We fit out irradiation rooms, and each room has its own fixed, horizontal beam port. Our customers expose small samples one after another. Today someone must enter the room between exposures.

We need a mobile irradiation positioning stage. It is wheeled to the port, levelled, set to the wanted distance and loaded. It then brings six samples in turn into the beam while the operator stays outside. Waiting samples must stay out of the beam, which is 100 mm across and runs on behind the sample. Cameras must see the samples. The sample holder must lift off without tools and return to the same place. On site we add monitors and brackets of our own with hand tools.

The room is dry, at 15 to 30 °C, with scattered radiation. The controller, supply and door contact are outside. Two independent stop channels are required.

The maker is a special-machine builder with machining, welding, sheet-metal, plastics and electrical shops, and suppliers for castings, mouldings, coatings, circuit boards and motion parts.

| Target | Value |
|---|---|
| Yearly volume | 10 |
| Sample face; depth | 120 × 120 mm; 80 mm, one of 250 mm |
| Samples in all | 10 kg |
| Beam axis | 1245 mm above floor, floor uneven by ±5 mm |
| Between port and sample | no metal, at most 1.2 g/cm² |
| Distance setting | at least 300 mm, by hand, at most 150 N |
| Indexing | 120 mm/s, return within 0.5 mm |
| Supply | 24 V DC, 100 W |
| Size for moving | 2000 × 1000 mm |
| Run along the wall in use | 2600 mm |
| Mass, empty | 100 kg |
| Pull when moved | 300 N |
| Stability | 10° slope; push of a fifth of the weight at the top |

The designer's answer:

**Loads to design for**

The drawn parts come to about 38 kg for the trolley, 35 kg for the bed and 17 kg for carriage and tray. With 10 kg of samples, 27 kg is indexed, 62 kg is pushed across by hand and 100 kg stands on the floor.

**Design decisions**

1. **A straight row of samples.** A six-place carousel would be shorter, but its opposite place stands behind the exposed sample, in the beam. In a row, the neighbours wait 195 mm to the side. That pitch leaves about 137 mm clear between the uprights. Six bays make a 1200 mm tray.

2. **A short bed with an overhanging tray.** Five pitches are 975 mm of travel. A bed under the whole sweep would be about 2190 mm long, too long to move. The bed is 1600 mm and the tray overhangs each end in turn by about 300 mm. The carriage blocks stand 400 mm apart on 1570 mm guides. With all 10 kg in an end bay, the tray's front rail, taken as clamped at the cross rail 242 mm away, sags 100 × 242³ / (3 × 70 000 × 47 500) = 0.14 mm.

3. **A frame that accepts additions.** A welded frame needs a jig, and drilling for every site bracket. Slotted 6063-T6 profile, 30 × 60, takes a nut anywhere. If one 740 mm cross rail carried the whole 608 N of the upper tiers, it would bend 608 × 740³ / (48 × 70 000 × 219 000) = 0.3 mm. The tray uses 20 × 40 profile.

4. **Castors to travel, jacks to stand.** Four 150 mm castors are rated at 80 kg each. Four M12 jacks lift the machine up to 20 mm, so the bay centres reach 1235 to 1255 mm. Each stud turns on a ball, so its foot stands still. The corner plates reach 45 mm past the frame, so the jacks stand 425 mm from the middle and the castors 370 mm. Inside the frame, at 355 and 322 mm, the loaded stage would tip at its front stop under 153 N, against the 196 N asked, and on a slope of about 8°. With the whole weight on two jacks, each 25 mm outside its rail, the plate's screw 15 mm inside the rail's edge takes 490 × 25 / 15 = 817 N, which is little for an M6. The handle is a 25.4 × 1.5 mm tube with 524 mm free. A 300 N pull at its middle gives 300 × 524 / 4 / 636 = 62 MPa.

5. **Port distance on plain slides.** This axis is set once per job, so it has no motor. Acetal pads under three foot plates slide on the trolley's cross rails for 384 mm. At an assumed friction of 0.2, the push is 62 × 9.81 × 0.2 = 122 N. Four ball bearings, in two pairs 252 mm apart, run on the middle cross rail only, so the three rails need not be parallel. Pushed at one end, the jamming ratio is 2 × 0.02 × 785 / 252 = 0.12, where 1 would jam. A lever at each end clamps any setting, and three M6 screws bolt the bed at its front stop. A millimetre scale shows the position.

6. **A ball screw for indexing.** A belt on a 60 mm pulley circumference moves 0.3 mm per motor step, over half the allowed error. A 16 × 10 ball screw moves 0.05 mm. At 120 mm/s it turns at 720 rpm. Its critical speed is estimated at 1250 rpm, so a 5 mm lead, at 1440 rpm, is ruled out.
   - Needed: 27 kg at 1 m/s² takes 27 N. With 35 N allowed for seals and friction, that is 62 N, or 0.11 N m. Speeding up the screw and rotor adds about 0.06 N m.
   - Available: a NEMA 23 stepper gives about 0.62 N m at that speed, so 2π × 0.62 × 0.9 / 0.010 = 350 N.
   - Structure: a stall at 1.9 N m pushes 1070 N, against 10.8 kN for the screw. The whole 265 N moving weight on one guide block is about 2% of its 11.4 kN.
   - Bearings: a matched pair at the motor end takes thrust both ways. The near end floats.

7. **A low carriage that passes the motor.** The motor's top stands 6.7 mm above the carriage plate's underside. The plate is therefore an H whose open ends pass the motor. This keeps the tray only 57 mm above the bed.

8. **Two kinds of end stop.** The buffers allow 1020 mm, 22.5 mm beyond each end bay. Limit switches open about 8 mm before them. The rubber gives 4.2 mm, then metal meets metal. Roller microswitches are used because they bear radiation better than semiconductor sensors.

9. **Clear bays on a removable tray.** Each window is 8 mm cast acrylic: 0.8 × 1.19 = 0.95 g/cm². Threads in acrylic are brass inserts. One bay is 290 mm deep, the others 97 mm. Two pins with tapered tips place the tray, one in a round hole and one in a slot, so the lug spacing need not be exact. Two thumb screws hold it.

10. **No cable to the carriage.** Nothing on the carriage is powered. The driver and interlock board sit in the bed's far end, with the driver about 620 mm along the bed from the beam. Two relays in series cut the motor supply, each through its own stop channel. Fixed cables run in clips to two sockets.

**Making ten a year**

- Profiles, tube and angles: sawn, with drilling only in the angles. No tooling is needed.
- Plates and sheet: laser-cut; the foot plates' pockets are milled and the carrier is folded. Holes that align blocks and nut housing are made in one set-up.
- Housings: sawn or milled from flat bar. Bearing bore and motor pilot share one block, and the pilot is clocked from the bore.
- Lugs, uprights, risers and stop blocks: sawn from flat bar, then drilled. One lug's slot is milled, and the risers are faced to one height.
- Bushes, collars and spacer: turned.
- Acrylic: floor and windows laser-cut, the floor then counterbored; dividers and deep-bay back milled, because they take inserts or cement.
- Bought: die-cast brackets, slot nuts, castors, jacks, guides, screw, motor, driver, switches, levers and connectors.

**Assembly order**

1. Slide the sprung nuts into the profiles and build the lower trolley frame with castors and jacks.
2. Add posts, upper frame and handle.
3. Build the bed's two levels with the electrics inside, then join them. Fit foot plates, sockets, deck and switches.
4. Screw the rear guide down against a straight edge. Lay the front one and the ball screw in loose, fit the carriage, and tighten the front guide behind it as it moves.
5. Screw the nut housing to the carriage. With the carriage run to the far end, where the screw cannot sag, bolt the fixed housing and tighten the nut flange. Bolt the floating housing last, with the nut run up to it.
6. Fit the motor, coupling and buffers.
7. Set the bed on the trolley and add lock screws, rollers, pointer and clamps.
8. Build the tray, lower it onto its pins, home the axis and sight each bay.

For service, the tray lifts off after two thumb screws. Windows, which yellow with dose, come out after the uprights.

**Check against the brief**

- Samples: met; about 137 × 140 mm clear, 97 and 290 mm deep.
- Waiting samples: met; their dividers keep them 102 − 50 = 52 mm outside the beam.
- Cameras: met; every bay is open above.
- Holder: lifts off without tools; its return, with 0.03 mm play at the pins, is to be tested.
- Load of 10 kg: calculated for the tray's front rail and the guides; stress and creep of the 5 mm floor are still to be worked out, and the loaded tray is to be tested.
- Beam height: met for the bay centres, 1235 to 1255 mm, where 1245 ± 5 mm is needed. A 120 mm sample needs 10 mm of packing under it to stand at that centre.
- Beam path: met; 0.95 of 1.2 g/cm², no metal.
- Distance: met at 384 mm, with 300 mm asked. The 122 N push, with 150 N allowed, is to be tested.
- Speed: met by calculation, at 0.17 of 0.62 N m. Return within 0.5 mm is to be tested. From 15 to 30 °C the screw grows 1265 × 0.000012 × 15 = 0.23 mm, so the axis must be homed again as the room warms.
- Supply: met when running; the motor takes 24 × 3 = 72 W of 100 W. The charging surge, up to 5 A, must be checked against the 4.2 A supply.
- Moving size: met; 1718 × 990 mm, within 2000 × 1000 mm, with castors swung outward and the tray at mid travel.
- Run along the wall: met; 2292 of 2600 mm with both buffers pressed.
- Mass: about 90 of 100 kg estimated, to be weighed.
- Pull: met; 62 MPa in the tube, which yields at about 170 MPa, and 150 N on each bracket.
- Stability: met on the jacks at the rear stop, and on castors with the bed over the trolley's middle. At the front stop, loaded, the centre of mass is about 151 mm forward and the jacks 425 mm, so with the jacks fully out it stands 981 × 274 / 1325 = 203 N, against 196 N. That 3% rests on estimated masses and isn't shown until the stage is weighed and push-tested; if it falls short, the jacks must move outward. At the rear stop, empty, it stands 883 × 330 / 1325 = 220 N, against 177 N. On castors with their wheels turned inward, and the centre of mass taken 900 mm up, it tips at the front stop at atan (169 / 900) = 11°, against 10°. A push would tip it there at 981 × 169 / 1305 = 127 N, which is too little. With the bed clamped over the trolley's middle it stands about 981 × 293 / 1305 = 220 N and 18° on castors. It must be wheeled and parked that way; the buyer has yet to agree, and a warning plate must be added.
- Two stop channels: to be tested. The relays aren't in the board's model yet; their pin positions must be drawn and compared with the data sheet before boards are ordered.

Three weak spots stay open. The tray passes 3 mm over the motor and the risers close on the stop blocks, with no guard but the tray's clear floor above the motor, so the axis may run only with nobody in the room and its door shut: the door contact opens both stop channels and cuts the motor supply. Unless the buyer confirms that rule, guards must be added. A castor swung toward the port reaches 60 mm beyond the tray, so wheels are turned inward first; the front jacks' feet still stand 20 mm beyond it, so the tray comes no nearer than that to a flat wall; I must ask the buyer if this is near enough. The life of the driver and the acetal pads under scattered radiation is to be tested, at a dose that the buyer must name.

design.py (build123d, millimetres) builds the pieces and their assembly, and ends with product, the parts list, where each made piece names the folder of its shop programs. Its other words: bodies: what moves as one, the first standing still; joins: how the copies of a body hold; joints: a tree, each at 0 in the pose drawn; after: joints that move first; holds_by: the pair that keeps a setting, or hand, or load; stops: copies that meet at the end of a range; couples: gears, screws, belts and cables; followers: pushed along until they touch; cables: drawn only; order: each copy with the way it comes from, and how far; show: about six seconds of the product at work; carries: the load of its use; yearly: how many are made in a year; spec: the ratings, loads, sizes and flows of such a product; drives: what moves each axis; tools: tool points with their payload; unit: two parts of one bought reducer or screw. Part 1 of 3:

FILE: design.py
"""Irradiation positioning stage: a profile trolley, a two-level bed and a six-bay tray that a ball screw indexes through the beam."""

import math
from collections import defaultdict

from build123d import *


X, Y, Z = Vector(1, 0, 0), Vector(0, 1, 0), Vector(0, 0, 1)  # toward the beam port, along the trolley, up
ON = (Align.CENTER, Align.CENTER, Align.MIN)
UNDER = (Align.CENTER, Align.CENTER, Align.MAX)
SIDES = (-1, 1)

# Metric screws
PITCH = {3: 0.5, 4: 0.7, 5: 0.8, 6: 1, 8: 1.25, 12: 1.75}
TAP_DRILL = {3: 2.5, 4: 3.3, 5: 4.2, 6: 5, 8: 6.8, 12: 10.2}
CLEAR = {3: 3.4, 4: 4.5, 5: 5.5, 6: 6.6, 8: 9}
COUNTERBORE = {4: 8, 6: 11}
CAP_HEAD = {3: (5.5, 2.5), 4: (7, 3), 5: (8.5, 4), 6: (10, 5), 8: (13, 6)}  # ISO 4762: head, key
DRILL_PAST = 3  # a blind hole goes this far past its thread
DRILL_POINT = 0.3  # of the diameter
CLINCH_HOLE = 5.4
LEAD_IN = 0.5

# Stock: plate, sheet and flat bar have inch sizes throughout
PLATE, SHEET = 9.53, 1.52

# Slotted profiles: 30 x 60 with slot 8, 20 x 40 with slot 6
GRID, TALL = 30, 60
TRAY_GRID, TRAY_TALL = 20, 40
LARGE = dict(grid=GRID, slot=8.2, lip=2.1, room=16.5, straight=5, depth=9, floor=8.6, bore=7.3, corner=2, void=3.2, hollow=[(12.8, 4.8), (9.2, 4.8), (4.6, 9.4)])
SMALL = dict(grid=TRAY_GRID, slot=6.2, lip=1.6, room=11.6, straight=3.2, depth=6.2, floor=5.6, bore=4.2, corner=1, void=0, hollow=[(8.4, 2.7), (6.2, 2.7), (2.5, 6.4)])
CAP_T, CAP_PEG, CAP_TIGHT = 3, 8, 0.08
NUT_8 = dict(long=14, end=4.4, wide=12.5, thick=5.6, bevel=3.2, neck=(7.8, 1.6), ball=(3.5, 1.3))  # a sprung ball keeps each nut where it is put
NUT_6 = dict(long=11, end=4, wide=9.5, thick=3.6, bevel=1.6, neck=(5.8, 1.3), ball=(2.5, 1))
SLIDING_NUT = dict(long=20, end=10, wide=16, thick=4.2, bevel=1.8, neck=(7.8, 1.6))  # too long to turn in its slot
BRACKETS = {
    "Gusset": dict(leg=60, wide=28, wall=5, web=3, hole=42, rows=(0,), screw=6, sag=11),
    "Frame bracket": dict(leg=60, wide=58, wall=5, web=3, hole=45, rows=(-15, 15), screw=6, sag=0),
    "Wide bracket": dict(leg=30, wide=58, wall=5, web=3, hole=19, rows=(-15, 15), screw=6, sag=0),
    "Small bracket": dict(leg=30, wide=28, wall=5, web=3, hole=19, rows=(0,), screw=6, sag=0),
    "Tray bracket": dict(leg=28, wide=38, wall=3.5, web=2, hole=18, rows=(-10, 10), screw=4, sag=0),
}

# Trolley
LENGTH, WIDTH = 1600, 800
FRAME_Z, POST = 195, 540
TOP_Z = FRAME_Z + POST + 2 * TALL
RAIL_X, END_Y = (WIDTH - GRID) / 2, (LENGTH - GRID) / 2
MID_Y = GRID / 2  # the middle cross rails line up with a slot of their posts
POST_YS = (-(LENGTH - TALL) / 2, 0, (LENGTH - TALL) / 2)
CROSS_YS = ((-END_Y, 1), (MID_Y, -1), (END_Y, -1))  # each cross rail, and the side that its brackets are on
CASTOR_PLATE, PLATE_OUT = (148, 240), 45  # it reaches out past the frame, so that castor and jack stand wide
CASTOR_IN, JACK_IN = (30, 70), (-25, 215)  # from the frame's corner; the jack stands outside the rail
PLATE_SCREWS = ((15, 15), (15, 125), (15, 218), (90, 15))
CASTOR_TOP, CASTOR_T, CASTOR_RACE = (110, 90), 3.2, 64
CASTOR_BOLTS = [(x * 45, y * 35) for y in SIDES for x in SIDES]
CASTOR_H = FRAME_Z - PLATE
WHEEL_D, TYRE_W, RIM_D, HUB_W, TRAIL, AXLE_D = 150, 38, 104, 50, 50, 10
TREADS, TREAD_W, TREAD_R, TREAD_Z = 36, 3, 66, 12  # notches in each shoulder of the tyre
AXLE = Vector(TRAIL, 0, WHEEL_D / 2 - CASTOR_H)
CASTORS = {(-1, -1): 10, (1, -1): 20, (-1, 1): 10, (1, 1): 20}  # corner: the way its wheel trails
JACK_D, JACK_H, JACK_FOOT, JACK_NUT_Z, JACK_TRAVEL = 12, 218, 60, 150, 20
JACK_RISE, JACK_BALL, JACK_BALL_Z, JACK_HEX_Z = 15, 16, 10.5, 16.5  # the stud turns on a ball in its foot
JACK_NUT_H, JACK_LIFT = 10.8, 5  # parked, the feet are just clear of the floor and catch a tilt
BUSH_SEAT, BUSH_TIGHT, BUSH_FLANGE, BUSH_FLANGE_H, BUSH_L = 18, 0.05, 24, 8.5, 18  # the jack's brass nut
HANDLE_X, HANDLE_OUT, HANDLE_D, HANDLE_WALL, HANDLE_ROUND = 295, 47, 25.4, 1.5, 5
GRIP_D, GRIP_W, GRIP_BOSS, GRIP_SOCKET, GRIP_SEAT, GRIP_BORE = 32, 26, 20, 22, 33, 25.7
HANDLE_L = 2 * (HANDLE_X - GRIP_W / 2 - GRIP_BOSS + GRIP_SOCKET)

# Bed and its cross setting
BED_X, BED_W, SPACER = 200, 330, 70
BED_HALF = (BED_W - GRID) / 2
FOOT_W, FOOT_L, FOOT_T = 400, 150, 15.88
FOOT_YS = (-(LENGTH - FOOT_L) / 2, 0, (LENGTH - FOOT_L) / 2)
FOOT_BOLTS = [(x * BED_HALF, y * 37) for x in SIDES for y in SIDES]
FOOT_GRIP = 5
FOOT_POCKET, FOOT_POCKET_R = (200, 126, 12), 10
PAD_L, PAD_W, PAD_T = 52, 28, 3
PAD_RIB, PAD_SCREWS, PAD_SINK, PAD_THREAD = (16, 5, 4), (-23, -44), 7.2, 9  # the rib is an end stop, and runs clear of its slot
PAD_XS = (-186, WIDTH / 2 - GRID - BED_X)  # the pads' outer ends, from the bed's middle
END_PAD_Y = (FOOT_L - GRID) / 2
LOCK_X, LOCK_D, LOCK_L = RAIL_X - BED_X, 6, 25
LOCK_OUT = 360 * (LOCK_L + 2) / PITCH[LOCK_D]  # clear of its foot plate
LOCK_SEAT, LOCK_SPIGOT, LOCK_SEAT_L = 22, 10.9, 10  # a lock screw clamps through brass, not through a pad
CROSS_TRAVEL = BED_X + PAD_XS[0] + WIDTH / 2 - GRID
ROLLER_X, ROLLER_D, ROLLER_BORE, ROLLER_PLAY = 126, 26, 10, 0.05  # four bearings 6000 run on the sides of the middle cross rail
ROLLERS = [(x * ROLLER_X, MID_Y + y * ((GRID + ROLLER_D) / 2 + ROLLER_PLAY)) for x in SIDES for y in SIDES]
ROLLER_FLANGE, ROLLER_DROP, ROLLER_BUSH_L, ROLLER_SLIP = 14, 5.5, 13.3, 0.01
ROLLER_FLOAT = 7  # the bush's bore: each roller is pushed up to the rail before its M6 is tightened
WASHER_BORE, WASHER_D, WASHER_T = 6.4, 12, 1.6  # ISO 7089
ANGLE_LEG, ANGLE_T, ANGLE_HOLE, ANGLE_THREAD = 25.4, 3, 11, 9
CLAMP_X, CLAMP_W, CLAMP_H, CLAMP_SCREW, CLAMP_GAP = -123, 40, 57.15, 12, 0.3  # a clamp at each end of the bed
CLAMP_DROP, CLAMP_Y = PAD_T + TALL - GRID / 2, LENGTH / 2 - GRID - CLAMP_GAP
CLAMP_SCREWS = [(CLAMP_X + x * CLAMP_SCREW, y * (CLAMP_Y - ANGLE_HOLE - FOOT_YS[-1])) for y in SIDES for x in SIDES]
SCALE_L, SCALE_H, SCALE_T, SCALE_SCREWS = 392, 26, 0.91, 370
SCALE_STEP, SCALE_TICKS, SCALE_LINE = 1, int(CROSS_TRAVEL) + 1, 0.15
POINTER_X, POINTER_Y, POINTER_W, POINTER_H, POINTER_SCREW = -169, MID_Y + GRID / 2 + 1.5, 22, 38.1, 5.5
POINTER_SCREWS = [(POINTER_X + x * POINTER_SCREW, POINTER_Y + ANGLE_HOLE) for x in SIDES]
BED_Z = TOP_Z + PAD_T + FOOT_T
BED_TOP = BED_Z + 2 * TALL + SPACER

# Guides: size 15 profile rail, M4 at 60; blocks with M4 on 26 x 26
GUIDE_L, GUIDE_W, GUIDE_PITCH, GUIDE_HOLES, GUIDE_SEAT = 1570, 15, 60, 26, 9.7
BLOCK_H, BLOCK_W, BLOCK_L, BLOCK_HOLES, BLOCK_Y = 28, 34, 61.4, 26, 200
COLLAR_D, COLLAR_BORE, COLLAR_L = 7, 4.3, 9

# Carriage
TRAY_Y = -190  # where the carriage stands, from mid travel
RUNG_YS = (97.5, 245, 440)  # the tray's cross rails, each side of its middle; the inner two lie on the carriage
RISER_W, RISER_L, RISER_H = 50.8, 70, 19  # all four are faced to one height
RISER_SHIFT = (RISER_W - BLOCK_W) / 2  # it stands in from the block, to meet the buffer
CARRIAGE_Z = BED_TOP + BLOCK_H + RISER_H
CARRIAGE_W, CARRIAGE_L = 2 * BED_HALF + BLOCK_W + 6, 2 * RUNG_YS[1] + TRAY_GRID
CARRIAGE_WEB, CARRIAGE_ARM, CARRIAGE_R, CARRIAGE_SINK = 50, 54, 12, 3  # the web stops a finger's width short of the housings
EAR_OUT, EAR_L = 21, 48  # two ears at the rear carry the tray's pins and thumb screws
RUN_IN = 450  # how far from mid travel the carriage stands while it lines up a rail or a housing
BLOCK_SCREWS = [(x * BED_HALF + u * BLOCK_HOLES / 2, y * BLOCK_Y + v * BLOCK_HOLES / 2) for x in SIDES for y in SIDES for u in SIDES for v in SIDES]
STOP_X, STOP_W, STOP_L, STOP_H, STOP_GRIP, STOP_SCREW = 123, 31.75, 50.8, 45, 18, 7.5
STOP_FACE = STOP_L - GRID / 2
BUFFER, BUFFER_SEAT, BUFFER_WELL, BUFFER_Z, BUFFER_THREAD = 15, 25, 18, 34, 12  # it gives 4.2, then the riser lands on the block
HALF_TRAVEL = END_Y - BUFFER_SEAT - BUFFER - BLOCK_Y - RISER_L / 2

# Ball screw 16 x 10 and its NEMA 23 motor
DECK_Z = BED_TOP + SHEET
AXIS_H = 24  # over the deck
AXIS_Z = DECK_Z + AXIS_H
SCREW_D, SCREW_LEAD, SCREW_L, FIXED_Y = 16, 10, 1265, 570
NIP = 0.3  # the bearing pair stands proud of its housing, so that the cover clamps the outer rings
SHOULDER_Y = FIXED_Y - NIP
JOURNAL_D, JOURNAL_L, JOURNAL_THREAD, DRIVE_D, DRIVE_L, TAIL_D, TAIL_L = 12, 36, 14, 10, 15, 10, 11
BALL_NUT_D, BALL_NUT_L, BALL_NUT_FLANGE, BALL_NUT_PCD = 28, 57, 10, 38
BALL_NUT_HOLES = [(BALL_NUT_PCD / 2 * math.cos(math.radians(a)), BALL_NUT_PCD / 2 * math.sin(math.radians(a))) for a in (0, 45, 135, 180, 225, 315)]
NUT_HOUSING_W, NUT_HOUSING_L = 58, 38.1
NUT_BORE = BALL_NUT_D + 0.6  # the nut finds the screw's axis before its flange is tightened
NUT_HOUSING_TOP = CARRIAGE_Z - AXIS_Z
NUT_HOUSING_SCREWS = [(x * 23, y * 10) for x in SIDES for y in SIDES]
NUT_THREAD = 12
HOUSING_W, HOUSING_H, HOUSING_BOSS, HOUSING_FOOT, HOUSING_BOLT = 60, 41.275, 36, 26.5, 24
FIXED_T, FLOATING_T = 22.225, 19.05
FIXED_OD, FLOATING_OD, BEARING_W, SHOULDER_BORE = 28, 26, 8, 23  # bearings 7001 and 6000
COVER_W, COVER_T, COVER_SCREWS, COVER_THREAD = 34, 4.76, 26, 8
SPACER_OD, SPACER_BORE, SPACER_L = 16, 12.1, 8
FLOATING_Y = SHOULDER_Y - SCREW_L - BEARING_W / 2
DRIVE_RAIL_Y = FIXED_Y + FIXED_T / 2 + GRID / 2
MOTOR_W, MOTOR_L, MOTOR_HOLES, MOTOR_PILOT, MOTOR_SHAFT, MOTOR_FLANGE, MOTOR_REAR = 56.4, 76, 47.14, 38.1, 8, 5, 14
FIXED_L, FIXED_H, FIXED_BASE, FIXED_SEAT = 82, 57.15, 8.5, 57  # one block holds the bearing pair and the motor
MOTOR_WALL, MOTOR_THREAD = 10, 12
MOTOR_BORE = MOTOR_PILOT + 0.03
MOTOR_Y = FIXED_Y + FIXED_L
MOTOR_LEADS = [(k * 1.6, -MOTOR_W / 2 - 12, 8.4 - MOTOR_L) for k in (-1.5, -0.5, 0.5, 1.5)]
COUPLING_D, COUPLING_L, COUPLING_HUB, COUPLING_RELIEF, COUPLING_SCREWS = 25, 30, 10, 11, (5, 25)
COUPLING_Y = SHOULDER_Y + JOURNAL_L + DRIVE_L - COUPLING_HUB  # both shafts end in the hubs, short of the slits

# Deck and switches
DECK_W, DECK_FROM, DECK_TO = 280, -758, DRIVE_RAIL_Y + GRID - 1
CAM_X, CAM_W, CAM_H, CAM_FLAT, CAM_RISE, CAM_RAMP, CAM_SCREW = 80, 16, 34, 40, 5, 30, 14
CAM_L = CAM_FLAT + 2 * CAM_RISE / math.tan(math.radians(CAM_RAMP))
SWITCH_L, SWITCH_H, SWITCH_T, SWITCH_HOLES = 27.8, 15.9, 10.3, ((-11.1, 5.15), (11.1, -5.15))  # V3 microswitch
SWITCH_HINGE, SWITCH_SWING = (-11.5, 8.2, SWITCH_T / 2), 6.8
SWITCH_OFF = CAM_W / 2 + 14.8  # from the cam's middle: the roller is pressed 2.4
SWITCHES = {"near limit": (-1, -510), "home": (1, -496), "far limit": (1, 510)}  # side of the cam, place
MOUNT_L, MOUNT_W, MOUNT_T, MOUNT_SLOT, MOUNT_SLIDE = 84, 22.225, 9.525, 33, 3  # the slots set how far the cam presses the roller
GROMMET_AT, GROMMET_HOLE = (124, -630), 10
DECK_CLIP = (95, DRIVE_RAIL_Y + GRID / 2)
DECK_SCREWS = [(-95, FLOATING_Y), (95, FLOATING_Y), (-55, MID_Y), (55, MID_Y), (-DECK_CLIP[0], DECK_CLIP[1])]
HOUSING_BOLTS = {FIXED_Y + FIXED_T / 2: (HOUSING_FOOT, 35), FIXED_Y + FIXED_T / 2 + GRID: (FIXED_BASE, 16), FLOATING_Y: (HOUSING_FOOT, 35)}  # each pair: grip, length
DECK_BOLTS = [(x * HOUSING_BOLT, y) for x in SIDES for y in HOUSING_BOLTS]
DECK_NUTS = [(CAM_X + side * SWITCH_OFF, y + end * MOUNT_SLOT) for side, y in SWITCHES.values() for end in SIDES]
CLIP_YS, CLIP_ARM, CLIP_RISE, CLIP_GRIP = (-280, -120, 130, 300), 11, 4.2, 2.6
CABLE_D, WIRE_D = 6, 1.3
FLAG_L, FLAG_T, FLAG_W, FLAG_BARREL, FLAG_OUT = 7, 3.2, 7, 3.6, 2.2  # flag terminals keep the wires 8 clear of the carriage
FLAG_TIGHT = 0.05  # their spring rolls pinch the tab

# Electrics: the board
CARRIER_W, CARRIER_L, CARRIER_H, CARRIER_Y, BEND_R = 125, 335, 54, 568, 2
CARRIER_SCREWS = [(y * 135, -z) for y in SIDES for z in (GRID / 2, TALL - GRID / 2)]
CARRIER_AT = Vector(BED_X + BED_W / 2 - GRID - CARRIER_W / 2, CARRIER_Y, BED_Z + TALL)  # the middle of its top
PANEL_W, PANEL_L, PANEL_T = 121, 331, 3
BOARD_W, BOARD_L, BOARD_T, BOARD_Y, BOARD_HOLE, STANDOFF = 100, 130, 1.6, -95, 3.2, 8
BOARD_HOLES = [(x * (BOARD_W / 2 - 5), y * (BOARD_L / 2 - 5)) for x in SIDES for y in (-1, 0, 1)]
BOARD_AT = CARRIER_AT + (0, BOARD_Y, PANEL_T + STANDOFF)
SERIES = {"MSTB": (5.08, 1.4, 8.6, 12, 22), "VH": (3.96, 1.7, 8.5, 9.4, 16.5), "XH": (2.5, 1, 5.75, 7, 9.8)}  # pitch, hole, depth, height without and with the plug
PLUGS = {  # series, poles, middle on the board, turn
    "Power plug": ("MSTB", 2, (6, -56), 0),
    "Control plug": ("XH", 12, (-22, 58), 0),
    "Motor rail plug": ("VH", 2, (-42, -40), 90),
    "Near switch plug": ("XH", 4, (42, -40), 90),
    "Far switch plug": ("XH", 2, (32, 58), 0),
    "Step plug": ("XH", 3, (-42, 14), 90),
    "Stop plug": ("XH", 4, (10, 58), 0),
}
DRIVER_W, DRIVER_L, DRIVER_H, DRIVER_Y = 76, 118, 34, 55
DRIVER_SCREWS = [(x * 25, y * 52) for x in SIDES for y in SIDES]
DRIVER_POLES = {"step": -45, "dir": -40, "common": -35, "0V": 10, "24V": 15, "A+": 25, "A-": 30, "B+": 35, "B-": 40}
DRIVER_PLUG = (-DRIVER_W / 2 - 10, -24)  # where the wires enter
SOCKET_PLATE_W, SOCKET_PLATE_H, SOCKET_PLATE_T = 150, 120, 1.9
SOCKET_AT = Vector(175, LENGTH / 2, BED_Z + TALL + SPACER / 2)
SOCKET_SCREWS = [(x * 63, y * (SPACER + GRID) / 2) for x in SIDES for y in SIDES]
SOCKET_XS, SOCKET_HOLE, EARTH_STUD = {"Power socket": 40, "Control socket": 6, "Stop button": -47}, 16.2, (63, -18)  # GX16, M12 and a 16 mm button
LEGEND_D, LEGEND_T = 45, 0.5

# Tray and holders
TRAY_L, TRAY_W, TRAY_X = 1200, 460, 195
TRAY_Z = CARRIAGE_Z + PLATE
TRAY_FRONT = TRAY_X + TRAY_W / 2
BAYS, BAY, DEEP_BAY = 6, 195, 3
BAY_YS = [(k - (BAYS - 1) / 2) * BAY for k in range(BAYS)]
UPRIGHT_YS = [(k - BAYS / 2) * BAY for k in range(BAYS + 1)]
TRAY_SLOTS = (TRAY_GRID / 2, TRAY_TALL - TRAY_GRID / 2)
UPRIGHT_W, UPRIGHT_H, UPRIGHT_T, UPRIGHT_SINK, UPRIGHT_SCREW = 57.15, 185, 9.525, 4.5, 20
END_W, END_CHAMFER, END_SCREW = 44.45, 30, 36
END_SHIFT = TRAY_L / 2 - UPRIGHT_YS[-1] - END_W / 2  # an end upright's middle, negative as it lies inward of its divider
HOLDER_ZS = (92, 160)  # screws into the dividers, over the tray's underside
FLOOR_T, WINDOW_T, DIVIDER_T = 5, 8, 10
HOLDER_Z = TRAY_TALL + FLOOR_T
HOLDER_H = UPRIGHT_H - HOLDER_Z
WINDOW_W = BAY - 1
DIVIDER_L, DEEP_L, DIVIDER_CHAMFER, BACK_AT = 97, 355, 47, 290
DIVIDER_SCREWS, DEEP_SCREWS = (60, 87), (60, 87, 210, 335)
INSERT_D, INSERT_L, INSERT_HOLE = 5, 12, 14  # every thread in acrylic is a brass insert
FLOOR_SCREWS = [(-WINDOW_T - x, y) for k, y in enumerate(UPRIGHT_YS) for x in (DEEP_SCREWS if k - DEEP_BAY in (0, 1) else DIVIDER_SCREWS)]
FLOOR_L, FLOOR_DEEP_Y = TRAY_L - 4, UPRIGHT_YS[DEEP_BAY] - 13  # from the deep bay on, it covers the cross rails that pass over the motor
FLOOR_BACK = 1  # short of the uprights, so that their screws draw the dividers onto a thin window too
FLOOR_SINK = 2.4  # the inserts reach down to the screws' heads, which tighten on brass
TAB_W, TAB_L, TAB_T, TAB_REACH, TRAY_FOOT_DROP, TRAY_FOOT_H = 32, 48, 6.35, 28, 30, 54
LUG_L, LUG_W, LUG_H, LUG_GRIP, LUG_SCREW = 76, 47.625, 22.225, 15, 30  # both on the tray's rear rail, so the tray fits one way only
LUG_REACH, LUG_THUMB, LUG_PIN, LUG_SLIDE = 36, -10, 14, 4  # the holes: out from the rail, and outward along it
LUG_X, LUG_Y = TRAY_X - TRAY_W / 2 + TRAY_GRID - BED_X, 185
PIN_D, PIN_H, PIN_LAND, PIN_TAPER, PIN_SLIP = 8, 10, 2, 15, 0.03  # so short a land can't wedge a tilted tray
PIN_SHANK, PIN_SHANK_L, PIN_TIGHT, PIN_SLOT_DEPTH = 6, 9, 0.03, 12  # the shank is ground to m6

# Catalogue sizes of bought units
CLAMPING_LEVER_L = 45  # lever length, from the axis to the tip
CLAMPING_LEVER_D = 6  # thread diameter
CLAMPING_LEVER_STUD = 10  # stud length below the seat
CLAMPING_LEVER_HUB = 14  # hub diameter
CLAMPING_LEVER_COLLAR = 10  # diameter of the insert's seat
CLAMPING_LEVER_SEAT = 4  # height of the insert below the hub
CLAMPING_LEVER_HH = 20  # height of the hub's top over the seat
CLAMPING_LEVER_H = 30  # height of the lever's tip over the seat
CLAMPING_LEVER_LIFT = 3.5  # lift that frees the teeth

RUBBER_BUFFER_D = 15  # diameter
RUBBER_BUFFER_H = 15  # height over the plates, without studs
RUBBER_BUFFER_THREAD = 4  # thread, major diameter
RUBBER_BUFFER_PLATE = 1.5  # thickness of the plates
RUBBER_BUFFER_LOW_STUD = [10]  # stud below the lower plate, none in kind C
RUBBER_BUFFER_LOW_NUT = []  # depth of the tapped hole in the lower plate, none in kinds A and B
RUBBER_BUFFER_TOP_STUD = []  # stud above the upper plate, none in kinds B and C
RUBBER_BUFFER_TOP_NUT = [4]  # depth of the tapped hole in the upper plate, none in kind A

EXTERNAL_CIRCLIP_T = 1  # ring thickness
EXTERNAL_CIRCLIP_LUG = 3.3  # height of the lugs, across the ring
EXTERNAL_CIRCLIP_B = 1.8  # ring's width opposite the gap
EXTERNAL_CIRCLIP_HOLE = 1.5  # plier holes
EXTERNAL_CIRCLIP_WIDE = 3.0  # width of a lug, along the ring
EXTERNAL_CIRCLIP_GROOVE = 9.6  # groove diameter
EXTERNAL_CIRCLIP_GAP = 2.4  # gap between the lugs, fitted

MICROSWITCH_LEVER_L = 27.8  # body length
MICROSWITCH_LEVER_H = 15.9  # body height
MICROSWITCH_LEVER_T = 10.3  # body thickness
MICROSWITCH_LEVER_HOLE = 3.1  # mounting holes
MICROSWITCH_LEVER_HX = 22.2  # holes' distance along the body
MICROSWITCH_LEVER_HY = 10.3  # holes' distance across the body
MICROSWITCH_LEVER_PLUNGER = 6.3  # plunger's place along the body, from its middle
MICROSWITCH_LEVER_FREE = 10.75  # plunger's top above the body's middle, free
MICROSWITCH_LEVER_TAB = 4.8  # width of the push-on terminals
MICROSWITCH_LEVER_TAB_T = 0.5  # terminals' thickness
MICROSWITCH_LEVER_TAB_L = 8  # terminals' length
MICROSWITCH_LEVER_HINGE = -11.5  # lever's hinge along the body, from its middle
MICROSWITCH_LEVER_TILT = 6.89  # lever's slope when free
MICROSWITCH_LEVER_LEVER = 25  # lever's length from its hinge to its tip or to the roller's axis
MICROSWITCH_LEVER_ROLLER = 4.8  # roller's diameter, 0 for a plain lever

HEXAGON_STANDOFF_M = 3  # thread, major diameter
HEXAGON_STANDOFF_L = 8  # length
HEXAGON_STANDOFF_AF = 5.5  # width across flats
HEXAGON_STANDOFF_DEPTH = 4.0  # thread depth from each end; half of L where it runs right through

P_CLIP_NYLON_D = 6  # diameter of the cable or bundle that it holds
P_CLIP_NYLON_W = 10  # width of the band
P_CLIP_NYLON_T = 1.2  # thickness of the band
P_CLIP_NYLON_BEND = 1  # inner radius of the upper leg's bend
P_CLIP_NYLON_HOLE = 4.4  # screw hole
P_CLIP_NYLON_HX = 11.0  # from the cable's axis to the screw
P_CLIP_NYLON_END = 16.0  # from the cable's axis to the legs' end

RUBBER_GROMMET_HOLE = 10  # hole in the panel
RUBBER_GROMMET_T = 1.5  # panel thickness
RUBBER_GROMMET_BORE = 7  # bore, for the cable
RUBBER_GROMMET_OD = 14  # flange diameter
RUBBER_GROMMET_F = 2  # flange thickness, each side
RUBBER_GROMMET_H = 5.5  # height over all
RUBBER_GROMMET_SKIN = 0  # skin that closes the bore at the outer face, 0 if open

EMERGENCY_STOP_D = 16  # threaded body in the hole
EMERGENCY_STOP_THREAD = 9.5  # its length
EMERGENCY_STOP_COLLAR = 20  # diameter of the collar and of the fixing ring
EMERGENCY_STOP_COLLAR_H = 5  # collar height
EMERGENCY_STOP_HEAD = 30  # mushroom head diameter
EMERGENCY_STOP_HEAD_H = 14  # head height
EMERGENCY_STOP_RISE = 27  # head's top above the panel
EMERGENCY_STOP_TRAVEL = 4  # travel to the latch
EMERGENCY_STOP_PANEL = 2
EMERGENCY_STOP_NUT_H = 4  # fixing ring height
EMERGENCY_STOP_DEEP = 28  # depth behind the panel's front, without solder tabs
EMERGENCY_STOP_BLOCK = (8.8, 17.8)  # each of the two contact blocks
EMERGENCY_STOP_TAB = (2.8, 0.5, 6)  # solder tabs
EMERGENCY_STOP_TABS = [(x * 4.4, y * 6.7) for x in SIDES for y in SIDES]

CIRCULAR_CONNECTOR_THREAD = 16  # thread in the panel
CIRCULAR_CONNECTOR_NUT = 19  # nut across flats
CIRCULAR_CONNECTOR_NZ = 2  # where the nut begins
CIRCULAR_CONNECTOR_NUTT = 3  # nut thickness


# ---------------------------------------------------------------- features


def tapped(size, depth=None):
    """A tapped hole at the current locations: through, or blind with its tap drill's run-out."""
    Hole(size / 2, depth)
    if depth:
        Hole(TAP_DRILL[size] / 2, depth + DRILL_PAST)


def sunk(size, depth):
    """A counterbored clearance hole at the current locations."""
    CounterBoreHole(CLEAR[size] / 2, COUNTERBORE[size] / 2, depth)


def seat(diameter, depth=None):
    """A bore with a lead-in at the current locations."""
    CounterSinkHole(diameter / 2, diameter / 2 + LEAD_IN, depth, 90)


def square(pitch):
    return [(x * pitch / 2, y * pitch / 2) for x in SIDES for y in SIDES]


def at(point, z=Z, x=None):
    """The place whose origin is point and whose axes are z and x."""
    return Plane(origin=point, x_dir=x, z_dir=z).location


# ---------------------------------------------------------------- profiles


def profile_section(grid, slot, lip, room, straight, depth, floor, bore, corner, void, hollow):
    """Six T-slots, two core bores and a hollow middle."""
    flank = [(0, slot / 2), (-lip, slot / 2), (-lip, room / 2), (-straight, room / 2), (-depth, floor / 2)]
    tee = flank + [(x, -y) for x, y in reversed(flank)]
    upper = hollow + [(-x, y) for x, y in reversed(hollow)]
    with BuildSketch() as section:
        RectangleRounded(grid, 2 * grid, corner)
        sides = [Location((x * grid / 2, y * grid / 2), 90 - 90 * x) for x in SIDES for y in SIDES]
        with Locations(*sides, *[Location((0, y * grid), 90 * y) for y in SIDES]):
            Polygon(*tee, align=None, mode=Mode.SUBTRACT)
        Polygon(*upper, *[(x, -y) for x, y in reversed(upper)], align=None, mode=Mode.SUBTRACT)
        with GridLocations(0, grid, 1, 2):
            Circle(bore / 2, mode=Mode.SUBTRACT)
        if void:
            with GridLocations((grid + room) / 2, (3 * grid + room) / 2, 2, 2):
                Rectangle(void, void, mode=Mode.SUBTRACT)
    return section.sketch


def profile(section, length):
    with BuildPart() as bar:
        extrude(profile_section(**section), amount=length / 2, both=True)
    return bar.part


PROFILES = {
    "Long rail": (LARGE, LENGTH),
    "Cross rail": (LARGE, WIDTH - 2 * GRID),
    "Post": (LARGE, POST),
    "Bed cross rail": (LARGE, BED_W - 2 * GRID),
    "Spacer post": (LARGE, SPACER),
    "Tray rail": (SMALL, TRAY_L),
    "Tray cross rail": (SMALL, TRAY_W - 2 * TRAY_GRID),
}


def make_long_rail():
    return profile(*PROFILES["Long rail"])


def make_cross_rail():
    return profile(*PROFILES["Cross rail"])


def make_post():
    return profile(*PROFILES["Post"])


def make_bed_cross_rail():
    return profile(*PROFILES["Bed cross rail"])


def make_spacer_post():
    return profile(*PROFILES["Spacer post"])


def make_tray_rail():
    return profile(*PROFILES["Tray rail"])


def make_tray_cross_rail():
    return profile(*PROFILES["Tray cross rail"])


# ---------------------------------------------------------------- trolley


def make_castor_plate():
    """The frame's corner is at the origin. Turned over, it serves the other hand."""
    with BuildPart() as plate:
        with BuildSketch():
            with Locations((-PLATE_OUT, 0)):
                RectangleRounded(*CASTOR_PLATE, 3, align=Align.MIN)
        extrude(amount=PLATE)
        with Locations(*PLATE_SCREWS):
            Hole(CLEAR[6] / 2)
        with Locations(CASTOR_IN), Locations(*CASTOR_BOLTS):
            tapped(8)
        with Locations(at(JACK_IN, -Z), Pos(*JACK_IN, PLATE)):
            seat(BUSH_SEAT)
    return plate.part


def bush(flange, flange_h, spigot, bore, length):
    with BuildPart() as flanged:
        add(sleeve(flange, bore, flange_h))
        add(sleeve(spigot, bore, length))
    return flanged.part


def make_jack_bush():
    """Pressed in from below, so that the load bears on its flange."""
    return bush(BUSH_FLANGE, BUSH_FLANGE_H, BUSH_SEAT + BUSH_TIGHT, JACK_D, BUSH_L)


def make_handle_tube():
    with BuildPart() as tube:
        Cylinder(HANDLE_D / 2, HANDLE_L)
        Hole(HANDLE_D / 2 - HANDLE_WALL)
    return tube.part


def handle_outline():
    with BuildSketch() as outline:
        with BuildLine():
            Polyline((0, GRIP_D / 2), (-HANDLE_OUT, GRIP_D / 2), (-HANDLE_OUT, -GRIP_D / 2), (0, -GRIP_D / 2))
            CenterArc((0, 0), GRIP_D / 2, -90, 180)
        make_face()
    return outline.sketch


def make_handle_bracket():
    """The tube's socket lies along z, the face on the rail at -x."""
    with BuildPart() as bracket:
        extrude(handle_outline(), amount=GRIP_W)
        fillet(bracket.edges().group_by(Axis.Z)[0].sort_by(Axis.X)[1:], HANDLE_ROUND)
        with Locations((0, 0, GRIP_W)):
            Cylinder(GRIP_D / 2, GRIP_BOSS, align=ON)
        with Locations((0, 0, GRIP_W + GRIP_BOSS)):
            seat(GRIP_BORE, GRIP_SOCKET)
        with Locations(at((GRIP_D / 2, 0, GRIP_W / 2), X)):
            sunk(6, HANDLE_OUT + GRIP_D / 2 - GRIP_SEAT)
    return bracket.part


def tick_length(k):
    return 8 if k % 10 == 0 else 3 if k % 5 else 5


def make_scale():
    with BuildPart() as strip:
        with BuildSketch():
            RectangleRounded(SCALE_L, SCALE_H, 2)
        extrude(amount=SCALE_T)
        with GridLocations(SCALE_SCREWS, 0, 2, 1):
            Hole(CLEAR[4] / 2)
        for length in {tick_length(k) for k in range(SCALE_TICKS)}:
            with Locations(*[((k - SCALE_TICKS // 2) * SCALE_STEP, SCALE_H / 2 - 1, SCALE_T) for k in range(SCALE_TICKS) if tick_length(k) == length]):
                Box(SCALE_LINE, length, 0.3, align=(Align.CENTER, Align.MAX, Align.MAX), mode=Mode.SUBTRACT)
    return strip.part


# ---------------------------------------------------------------- bed


def pad_screws(rows):
    return [(x + side * along, y) for y in rows for side, x in zip(SIDES, PAD_XS) for along in PAD_SCREWS]


def foot_plate(pad_rows, angle_screws, rollers=()):
    with BuildPart() as plate:
        with BuildSketch():
            RectangleRounded(FOOT_W, FOOT_L, 2)
        extrude(amount=FOOT_T)
        with BuildSketch():
            RectangleRounded(*FOOT_POCKET[:2], FOOT_POCKET_R)
        extrude(amount=FOOT_POCKET[2], mode=Mode.SUBTRACT)
        with Locations(*[at(p, -Z) for p in (*FOOT_BOLTS, (LOCK_X, 0))]):
            sunk(6, FOOT_T - FOOT_GRIP)
        with Locations(*[at(p, -Z) for p in pad_screws(pad_rows)]):
            tapped(3, PAD_THREAD)
        with Locations(*[at(p, -Z) for p in angle_screws]):
            tapped(4, ANGLE_THREAD)
        if rollers:
            with Locations(*rollers):
                tapped(6)
    return plate.part


def make_end_foot_plate():
    return foot_plate((-END_PAD_Y, END_PAD_Y), CLAMP_SCREWS)


def make_middle_foot_plate():
    return foot_plate((MID_Y,), POINTER_SCREWS, ROLLERS)


def make_slide_pad():
    """It slides on z = 0; the rib at its outer end hangs in the rail's slot."""
    with BuildPart() as pad:
        Box(PAD_L, PAD_W, PAD_T, align=(Align.MAX, Align.CENTER, Align.MIN))
        Box(*PAD_RIB, align=(Align.MAX, Align.CENTER, Align.MAX))
        with Locations(*[at((x, 0), -Z) for x in PAD_SCREWS]):
            CounterSinkHole(CLEAR[3] / 2, PAD_SINK / 2, counter_sink_angle=90)
    return pad.part


def make_lock_seat():
    return bush(LOCK_SEAT, PAD_T, LOCK_SPIGOT, CLEAR[LOCK_D], LOCK_SEAT_L)


def make_roller_bush():
    return bush(ROLLER_FLANGE, ROLLER_DROP, ROLLER_BORE - ROLLER_SLIP, ROLLER_FLOAT, ROLLER_BUSH_L)


def hanging_angle(drop, width, screw):
    """Its short leg lies under a foot plate, on y = 0; its long leg hangs beside a cross rail, on x = 0."""
    with BuildPart() as angle:
        with BuildSketch():
            Rectangle(ANGLE_LEG, ANGLE_T, align=Align.MIN)
            Rectangle(ANGLE_T, drop, align=Align.MIN)
        extrude(amount=width / 2, both=True)
        with Locations(*[at((ANGLE_HOLE, 0, side * screw), Y) for side in SIDES]):
            Hole(CLEAR[4] / 2)
    return angle.part


def make_clamp_angle():
    with BuildPart() as angle:
        add(hanging_angle(CLAMP_H, CLAMP_W, CLAMP_SCREW))
        with Locations(at((0, CLAMP_DROP, 0), X)):
            Hole(CLEAR[6] / 2)
    return angle.part


def make_pointer():
    """The scale is read at its rear edge."""
    return hanging_angle(POINTER_H, POINTER_W, POINTER_SCREW)


def make_deck():
    with BuildPart() as deck:
        with BuildSketch():
            with Locations((0, (DECK_FROM + DECK_TO) / 2)):
                RectangleRounded(DECK_W, DECK_TO - DECK_FROM, 3)
            with Locations((STOP_X, -END_Y)):
                Rectangle(STOP_W + 4, 2 * STOP_FACE + 4, mode=Mode.SUBTRACT)
        extrude(amount=SHEET)
        for points, d in ((DECK_SCREWS + [DECK_CLIP], CLEAR[4]), (DECK_BOLTS, CLEAR[6]), (DECK_NUTS, CLINCH_HOLE), ([GROMMET_AT], GROMMET_HOLE)):
            with Locations(*points):
                Hole(d / 2)
    return deck.part


def make_stop_block():
    """Its screws stand on the x axis; the buffer's well opens toward +y."""
    with BuildPart() as block:
        with Locations((0, STOP_FACE - STOP_L / 2)):
            Box(STOP_W, STOP_L, STOP_H, align=ON)
        with Locations(*[(x * STOP_SCREW, 0, STOP_H) for x in SIDES]):
            sunk(6, STOP_H - STOP_GRIP)
        with Locations(at((0, STOP_FACE, BUFFER_Z), Y)):
            seat(BUFFER_WELL, STOP_FACE - BUFFER_SEAT)
        with Locations(at((0, BUFFER_SEAT, BUFFER_Z), Y)):
            tapped(4, BUFFER_THREAD)
    return block.part


def sleeve(outside, bore, length):
    with BuildPart() as ring:
        Cylinder(outside / 2, length, align=ON)
        chamfer(ring.edges().filter_by(GeomType.CIRCLE), 0.3)
        Hole(bore / 2)
    return ring.part


def make_stop_collar():
    return sleeve(COLLAR_D, COLLAR_BORE, COLLAR_L)


def make_bearing_spacer():
    return sleeve(SPACER_OD, SPACER_BORE, SPACER_L)


def housing_blank(thickness):
    """A pedestal for the ball screw, which runs along z; y is up."""
    with BuildPart() as housing:
        with BuildSketch():
            with Locations((0, -AXIS_H)):
                Rectangle(HOUSING_W, HOUSING_FOOT, align=(Align.CENTER, Align.MIN))
                Rectangle(HOUSING_BOSS, HOUSING_H, align=(Align.CENTER, Align.MIN))
        extrude(amount=-thickness)
        with Locations(*[at((x * HOUSING_BOLT, 0, -thickness / 2), Y) for x in SIDES]):
            Hole(CLEAR[6] / 2)
    return housing.part


def make_fixed_housing():
    """Bearing seat and NEMA 23 pilot lie in one block; lock nut and coupling lie open between them."""
    with BuildPart() as housing:
        add(housing_blank(FIXED_T))
        top, base, wall = MOTOR_W / 2, FIXED_BASE - AXIS_H, MOTOR_WALL - FIXED_L
        with BuildSketch(Plane.YZ):
            Polygon((-AXIS_H, -FIXED_T), (-AXIS_H, -FIXED_SEAT), (top - FIXED_H, -FIXED_SEAT), (top - FIXED_H, -FIXED_L), (top, -FIXED_L), (top, wall), (base, wall), (base, -FIXED_T), align=None)
        extrude(amount=HOUSING_W / 2, both=True)
        seat(FIXED_OD, 2 * BEARING_W - NIP)
        Hole(SHOULDER_BORE / 2)
        with Locations(*square(COVER_SCREWS)):
            tapped(3, COVER_THREAD)
        with Locations(at((0, 0, -FIXED_L), -Z, X)):
            seat(MOTOR_BORE, MOTOR_WALL + LEAD_IN)
            with Locations(*square(MOTOR_HOLES)):
                tapped(4, MOTOR_THREAD)
        with Locations(*[at((x * HOUSING_BOLT, 0, -FIXED_T / 2 - GRID), Y) for x in SIDES]):
            Hole(CLEAR[6] / 2)
    return housing.part


def make_floating_housing():
    with BuildPart() as housing:
        add(housing_blank(FLOATING_T))
        seat(FLOATING_OD)
    return housing.part


def make_bearing_cover():
    with BuildPart() as cover:
        with BuildSketch():
            RectangleRounded(COVER_W, COVER_W, 3)
        extrude(amount=COVER_T)
        Hole(SHOULDER_BORE / 2)
        with Locations(*square(COVER_SCREWS)):
            Hole(CLEAR[3] / 2)
    return cover.part


def make_switch_mount():
    with BuildPart() as mount:
        Box(MOUNT_L, MOUNT_W, MOUNT_T)
        with BuildSketch():
            with GridLocations(2 * MOUNT_SLOT, 0, 2, 1):
                SlotCenterToCenter(MOUNT_SLIDE, CLEAR[4], rotation=90)
        extrude(amount=MOUNT_T, both=True, mode=Mode.SUBTRACT)
        with Locations(*SWITCH_HOLES):
            tapped(3)
    return mount.part


# ---------------------------------------------------------------- electrics

PANEL_HOLES = [(x, y + BOARD_Y, CLEAR[3]) for x, y in BOARD_HOLES] + [(x, y + DRIVER_Y, CLEAR[4]) for x, y in DRIVER_SCREWS]
CARRIER_RELIEF = BEND_R + SHEET + 1


def make_carrier():
    """A shelf with its top on z = 0, folded down at the rail and at both ends."""
    with BuildPart() as carrier:
        with BuildSketch(Plane.YZ.offset(-CARRIER_W / 2)):
            with Locations((0, -CARRIER_H)):
                RectangleRounded(CARRIER_L, 2 * CARRIER_H, BEND_R + SHEET)
                RectangleRounded(CARRIER_L - 2 * SHEET, 2 * (CARRIER_H - SHEET), BEND_R, mode=Mode.SUBTRACT)
        extrude(amount=CARRIER_W - CARRIER_RELIEF)
        with BuildSketch(Plane.XZ):
            with Locations((0, -CARRIER_H)):
                RectangleRounded(CARRIER_W, 2 * CARRIER_H, BEND_R + SHEET)
                RectangleRounded(CARRIER_W - 2 * SHEET, 2 * (CARRIER_H - SHEET), BEND_R, mode=Mode.SUBTRACT)
            split(bisect_by=Plane.YZ)
        extrude(amount=CARRIER_L / 2 - CARRIER_RELIEF, both=True)
        split(bisect_by=Plane.XY.offset(-CARRIER_H))
        for x, y, d in PANEL_HOLES:
            with Locations((x, y)):
                Hole(d / 2)
        with Locations(*[at((CARRIER_W / 2, y, z), X) for y, z in CARRIER_SCREWS]):
            Hole(CLEAR[4] / 2)
    return carrier.part


def make_panel():
    with BuildPart() as panel:
        with BuildSketch():
            RectangleRounded(PANEL_W, PANEL_L, 2)
        extrude(amount=PANEL_T)
        for x, y, d in PANEL_HOLES:
            with Locations((x, y)):
                Hole(d / 2)
    return panel.part


def make_interlock_board():
    with BuildPart() as board:
        Box(BOARD_W, BOARD_L, BOARD_T, align=ON)
        with Locations(*BOARD_HOLES):
            Hole(BOARD_HOLE / 2)
        for series, poles, middle, turn in PLUGS.values():
            pitch, hole = SERIES[series][:2]
            with Locations(Location(middle, turn)), GridLocations(pitch, 0, poles, 1):
                Hole(hole / 2)
    return board.part


def make_socket_plate():
    with BuildPart() as plate:
        with BuildSketch():
            RectangleRounded(SOCKET_PLATE_W, SOCKET_PLATE_H, 4)
        extrude(amount=SOCKET_PLATE_T)
        with Locations(*SOCKET_SCREWS, EARTH_STUD):
            Hole(CLEAR[4] / 2)
        with Locations(*[(x, 0) for x in SOCKET_XS.values()]):
            Hole(SOCKET_HOLE / 2)
    return plate.part


# ---------------------------------------------------------------- carriage


def lug_points(along):
    """Where a hole of the two tray lugs lies on the carriage."""
    return [(LUG_X + LUG_REACH, side * (LUG_Y + along)) for side in SIDES]


def make_carriage_plate():
    """An H, whose open ends pass the motor."""
    with BuildPart() as plate:
        with BuildSketch() as outline:
            Rectangle(CARRIAGE_W, CARRIAGE_WEB)
            with GridLocations(CARRIAGE_W - CARRIAGE_ARM, 0, 2, 1):
                RectangleRounded(CARRIAGE_ARM, CARRIAGE_L, 3)
            fillet([v for v in outline.vertices() if abs(v.Y) < CARRIAGE_WEB and abs(v.X) < BED_HALF], CARRIAGE_R)
            with Locations(*[(-CARRIAGE_W / 2, y) for _, y in lug_points((LUG_THUMB + LUG_PIN) / 2)]):
                RectangleRounded(2 * EAR_OUT, EAR_L, 3)
        extrude(amount=PLATE)
        with Locations((0, 0, PLATE)), Locations(*BLOCK_SCREWS):
            sunk(4, CARRIAGE_SINK)
        with Locations(*NUT_HOUSING_SCREWS):
            Hole(CLEAR[5] / 2)
        with Locations(*[(CAM_X, y * CAM_SCREW) for y in SIDES]):
            tapped(4)
        with Locations(*lug_points(LUG_THUMB)):
            tapped(6)
        with Locations(*lug_points(LUG_PIN)):
            Hole((PIN_SHANK - PIN_TIGHT) / 2)  # a press fit for the pins
    return plate.part


def make_riser():
    with BuildPart() as riser:
        with Locations((-RISER_SHIFT, 0)):
            Box(RISER_W, RISER_L, RISER_H, align=ON)
        with Locations(*square(BLOCK_HOLES)):
            Hole(CLEAR[4] / 2)
    return riser.part


def make_nut_housing():
    """The nut's flange seats on z = 0; y is up. That seat and the top are milled square to each other, within 0.015."""
    with BuildPart() as housing:
        with Locations((0, NUT_HOUSING_TOP - HOUSING_H / 2)):
            Box(NUT_HOUSING_W, HOUSING_H, NUT_HOUSING_L, align=UNDER)
        seat(NUT_BORE)
        with Locations(*BALL_NUT_HOLES):
            tapped(5, NUT_THREAD)
        with Locations(*[at((x, NUT_HOUSING_TOP, y - NUT_HOUSING_L / 2), Y) for x, y in NUT_HOUSING_SCREWS]):
            tapped(5, NUT_THREAD)
    return housing.part


def make_switch_cam():
    flank = [(CAM_W / 2 - CAM_RISE, -CAM_L / 2), (CAM_W / 2, -CAM_FLAT / 2), (CAM_W / 2, CAM_FLAT / 2), (CAM_W / 2 - CAM_RISE, CAM_L / 2)]
    with BuildPart() as cam:
        with BuildSketch():
            Polygon(*flank, *[(-x, -y) for x, y in flank], align=None)
        extrude(amount=CAM_H)
        with GridLocations(0, 2 * CAM_SCREW, 1, 2):
            Hole(CLEAR[4] / 2)
    return cam.part


# ---------------------------------------------------------------- tray and holders


def lug_blank(outward):
    """Its back, y = 0, lies on the tray's rear rail; outward is the way along x to the tray's nearer end."""
    with BuildPart() as lug:
        Box(LUG_L, LUG_W, LUG_H, align=(Align.CENTER, Align.MIN, Align.MIN))
        with Locations(*[at((x * LUG_SCREW, LUG_W, TRAY_SLOTS[0]), Y) for x in SIDES]):
            sunk(4, LUG_W - LUG_GRIP)
        with Locations((outward * LUG_THUMB, LUG_REACH)):
            Hole(CLEAR[8] / 2)  # wide, so that only the pins place the tray
    return lug.part


def make_tray_lug():
    with BuildPart() as lug:
        add(lug_blank(1))
        with Locations(at((LUG_PIN, LUG_REACH), -Z)):
            seat(PIN_D + PIN_SLIP)
    return lug.part


def make_slotted_lug():
    """Its slot points at the other pin, so the lugs' spacing needn't be exact."""
    with BuildPart() as lug:
        add(lug_blank(-1))
        with BuildSketch():
            with Locations((-LUG_PIN, LUG_REACH)):
                SlotCenterToCenter(LUG_SLIDE, PIN_D + PIN_SLIP)
        extrude(amount=PIN_SLOT_DEPTH, mode=Mode.SUBTRACT)
    return lug.part


def make_foot_tab():
    with BuildPart() as tab:
        with BuildSketch():
            with Locations((0, TAB_REACH / 2)):
                RectangleRounded(TAB_W, TAB_L, 3)
        extrude(amount=TAB_T)
        Hole(CLEAR[4] / 2)
        with Locations((0, TAB_REACH)):
            tapped(6)
    return tab.part


def upright_holes(end=0):
    """end: -1 at the tray's near end, 1 at its far end."""
    columns = (-end * UPRIGHT_SCREW,) if end else (-UPRIGHT_SCREW, UPRIGHT_SCREW)
    return [(x, z) for x in columns for z in TRAY_SLOTS] + [(0, TRAY_SLOTS[0])] * abs(end), [(0, z) for z in HOLDER_ZS]


def upright(end=0):
    """Its back lies on z = 0; y is up, and the divider stands behind x = 0."""
    low, high = upright_holes(end)
    with BuildPart() as bar:
        with Locations((end * END_SHIFT, 0)):
            Box(END_W if end else UPRIGHT_W, UPRIGHT_H, UPRIGHT_T, align=(Align.CENTER, Align.MIN, Align.MIN))
        with Locations((0, 0, UPRIGHT_T)), Locations(*low, *high):
            sunk(4, UPRIGHT_SINK)
    return bar.part


def make_upright():
    return upright()


def make_near_upright():
    return upright(-1)


def make_far_upright():
    return upright(1)

def end_plate(end):
    """Its front edge is x = 0, and it reaches back along the tray's end; y is up."""
    with BuildPart() as plate:
        with BuildSketch() as outline:
            with Locations((end * END_W / 2, UPRIGHT_H / 2)):
                Rectangle(END_W, UPRIGHT_H)
            chamfer(outline.vertices().sort_by_distance((end * END_W, UPRIGHT_H))[0], END_CHAMFER)
        extrude(amount=UPRIGHT_T)
        with Locations(*[(end * END_SCREW, z, UPRIGHT_T) for z in TRAY_SLOTS]):
            sunk(4, UPRIGHT_SINK)
    return plate.part


def make_near_end_plate():
    return end_plate(-1)


def make_far_end_plate():
    return end_plate(1)


def pane(width, notched=True):
    """A clear plate of even thickness; y is up. The notches let the uprights' screws pass between two windows."""
    with BuildPart() as plate:
        Box(width, HOLDER_H, WINDOW_T, align=(Align.CENTER, Align.MIN, Align.MIN))
        if notched:
            with Locations(*[(x * BAY / 2, z - HOLDER_Z) for x in SIDES for z in HOLDER_ZS]):
                Hole(CLEAR[5] / 2)
    return plate.part


def make_plain_window():
    return pane(WINDOW_W)


def make_bay_back():
    return pane(BAY - DIVIDER_T, notched=False)


def divider(length, screws):
    """Its front edge is x = 0; y is up."""
    with BuildPart() as wall:
        with BuildSketch() as outline:
            Rectangle(length, HOLDER_H, align=(Align.MAX, Align.MIN))
            chamfer(outline.vertices().sort_by_distance((-length, HOLDER_H))[0], DIVIDER_CHAMFER)
        extrude(amount=DIVIDER_T)
        with Locations(*[at((0, z - HOLDER_Z, DIVIDER_T / 2), X) for z in HOLDER_ZS], *[at((-x, 0, DIVIDER_T / 2), -Y) for x in screws]):
            Hole(INSERT_D / 2, INSERT_HOLE)
            with Locations((0, 0, -INSERT_HOLE)):
                Cone(0, INSERT_D / 2, DRILL_POINT * INSERT_D, align=UNDER, mode=Mode.SUBTRACT)
    return wall.part


def make_divider():
    return divider(DIVIDER_L, DIVIDER_SCREWS)


def make_deep_divider():
    return divider(DEEP_L, DEEP_SCREWS)


def make_bay_floor():
    """The uprights' backs are x = 0."""
    with BuildPart() as floor:
        with BuildSketch() as outline:
            Rectangle(WINDOW_T + DIVIDER_L, FLOOR_L, align=(Align.MAX, Align.CENTER))
            with Locations((0, FLOOR_DEEP_Y)):
                Rectangle(WINDOW_T + DEEP_L, FLOOR_L / 2 - FLOOR_DEEP_Y, align=(Align.MAX, Align.MIN))
            fillet([v for v in outline.vertices() if v.X < -1], 3)
            Rectangle(2 * FLOOR_BACK, TRAY_L, mode=Mode.SUBTRACT)
        extrude(amount=FLOOR_T)
        with Locations(*[at(p, -Z) for p in FLOOR_SCREWS]):
            CounterBoreHole(CLEAR[INSERT_D] / 2, COUNTERBORE[4] / 2, FLOOR_SINK)
    return floor.part


# ---------------------------------------------------------------- bought: fasteners and profile fittings


def key_socket(top, key, depth):
    """A hexagon socket, sunk from z = top."""
    with BuildPart() as punch:
        with BuildSketch(Plane.XY.offset(top)):
            RegularPolygon(key / 2, 6, major_radius=False)
        extrude(amount=-depth)
    return punch.part


def make_cap_screw(size, length):
    head, key = CAP_HEAD[size]
    with BuildPart() as screw:
        Cylinder(head / 2, size, align=ON)
        Cylinder(size / 2, length, align=UNDER)
        add(key_socket(size, key, 0.55 * size), mode=Mode.SUBTRACT)
    return screw.part


def make_sunk_screw(size, length):
    with BuildPart() as screw:
        Cone(size / 2, 1.12 * size, 0.62 * size, align=UNDER)
        Cylinder(size / 2, length, align=UNDER)
        add(key_socket(0, (size + 1) / 2, 0.44 * size), mode=Mode.SUBTRACT)
    return screw.part


def make_button_screw():
    with BuildPart() as screw:
        Cylinder(3.8, 2.2, align=ON)
        fillet(screw.edges().sort_by(Axis.Z)[-1], 1.9)
        Cylinder(2, 12, align=UNDER)
        add(key_socket(2.2, 2.5, 1.3), mode=Mode.SUBTRACT)
    return screw.part


def make_set_screw():
    with BuildPart() as screw:
        Cylinder(2, 8, align=UNDER)
        chamfer(screw.edges().sort_by(Axis.Z)[0], 0.5)
        add(key_socket(0, 2, 2.3), mode=Mode.SUBTRACT)
    return screw.part


def make_hex_nut(size, flats, height):
    with BuildPart() as nut:
        Cylinder(0.58 * flats, height, align=ON)
        chamfer(nut.edges().filter_by(GeomType.CIRCLE), min(0.07 * flats, height / 4))
        with BuildSketch():
            RegularPolygon(flats / 2, 6, major_radius=False)
        extrude(amount=height, mode=Mode.INTERSECT)
        Hole(size / 2)
    return nut.part


def make_earth_nut():
    with BuildPart() as nut:
        add(make_hex_nut(4, 7, 3.2))
        with Locations((0, 0, 3.2)):
            Cone(3.3, 2.8, 1.8, align=ON)  # nylon insert
        Hole(2)
    return nut.part


def make_slot_nut(size, long, end, wide, thick, bevel, neck, ball=None):
    """Its shoulders bear under the slot's lips on z = 0; the slot runs along x, and the thread lies end from its -x end."""
    with BuildPart() as nut:
        with Locations((long / 2 - end, 0)):
            Box(long, wide, thick, align=UNDER)
            chamfer(nut.edges().filter_by(Axis.X).group_by(Axis.Z)[0], bevel)
            Box(long, *neck, align=ON)
        Hole(size / 2)
        if ball:
            diameter, proud = ball
            with Locations((long - end - diameter, 0, diameter / 2 - proud - thick)):
                Sphere(diameter / 2)
    return nut.part


def make_ring(outside, bore, length, align=ON):
    """A washer, an insert or a legend plate."""
    with BuildPart() as ring:
        Cylinder(outside / 2, length, align=align)
        Hole(bore / 2)
    return ring.part


def make_clinch_nut():
    with BuildPart() as nut:
        Cylinder(3.95, 2, align=ON)
        Cylinder(CLINCH_HOLE / 2, 0.9, align=UNDER)
        Hole(2)
    return nut.part


def make_dowel_pin():
    """A locating pin: its shoulder seats on z = 0, under a short land and a long taper."""
    with BuildPart() as pin:
        Cylinder(PIN_SHANK / 2, PIN_SHANK_L, align=UNDER)
        chamfer(pin.edges().sort_by(Axis.Z)[0], LEAD_IN)
        Cylinder(PIN_D / 2, PIN_LAND, align=ON)
        with Locations((0, 0, PIN_LAND)):
            Cone(PIN_D / 2, PIN_D / 2 - (PIN_H - PIN_LAND) * math.tan(math.radians(PIN_TAPER)), PIN_H - PIN_LAND, align=ON)
    return pin.part


def make_thumb_screw():
    with BuildPart() as screw:
        with Locations((0, 0, 10)):
            Cylinder(12, 5, align=ON)
            chamfer(screw.edges().filter_by(GeomType.CIRCLE), 0.6)
            with PolarLocations(12, 36):
                Box(0.8, 0.8, 5, rotation=(0, 0, 45), align=ON, mode=Mode.SUBTRACT)
        Cylinder(6, 10, align=ON)
        Cylinder(3, 30, align=UNDER)
    return screw.part


def make_bracket(leg, wide, wall, web, hole, rows, screw, sag):
    """A die-cast corner bracket: legs along x and y, with a web each side of every screw."""
    with BuildPart() as bracket:
        with BuildSketch():
            with BuildLine():
                Polyline((wall, leg), (0, leg), (0, 0), (leg, 0), (leg, wall))
                if sag:
                    SagittaArc((leg, wall), (wall, leg), sag)
                else:
                    Line((leg, wall), (wall, leg))
            make_face()
        extrude(amount=wide / 2, both=True)
        with Locations(*[(wall, wall, z) for z in rows]):
            Box(leg, leg, wide - 2 * (web + rows[-1]), align=(Align.MIN, Align.MIN, Align.CENTER), mode=Mode.SUBTRACT)
        with Locations(*[at((hole, 0, z), Y) for z in rows], *[at((0, hole, z), X) for z in rows]):
            Hole(CLEAR[screw] / 2)
    return bracket.part


def make_end_cap(section):
    with BuildPart() as cap:
        with BuildSketch():
            RectangleRounded(section["grid"], 2 * section["grid"], section["corner"])
        extrude(amount=CAP_T)
        chamfer(cap.edges().group_by(Axis.Z)[-1], 0.6)
        with GridLocations(0, section["grid"], 1, 2):
            Cylinder((section["bore"] + CAP_TIGHT) / 2, CAP_PEG, align=UNDER)
        chamfer(cap.edges().group_by(Axis.Z)[0], LEAD_IN)
    return cap.part


# ---------------------------------------------------------------- bought: castors and feet

CROWN_Z = -14  # the top of a castor's fork, under its plate
PEDAL_END, PEDAL_W, PEDAL_T = Vector(98, 0, -26.5), 22, 3


def make_castor_top():
    with BuildPart() as top:
        with BuildSketch():
            RectangleRounded(*CASTOR_TOP, 8)
        extrude(amount=-CASTOR_T)
        with Locations(*CASTOR_BOLTS):
            Hole(CLEAR[8] / 2)
        with Locations((0, 0, -CASTOR_T)):
            Cone(CASTOR_RACE / 2 - 2, CASTOR_RACE / 2 - 8, 5, align=UNDER)  # upper ball race
        Cylinder(7, CASTOR_T - CROWN_Z + 0.1, align=UNDER)  # king pin, riveted under the fork
        with Locations((0, 0, CROWN_Z - CASTOR_T - 0.1)):
            Cone(8, 11, 3, align=UNDER)
    return top.part
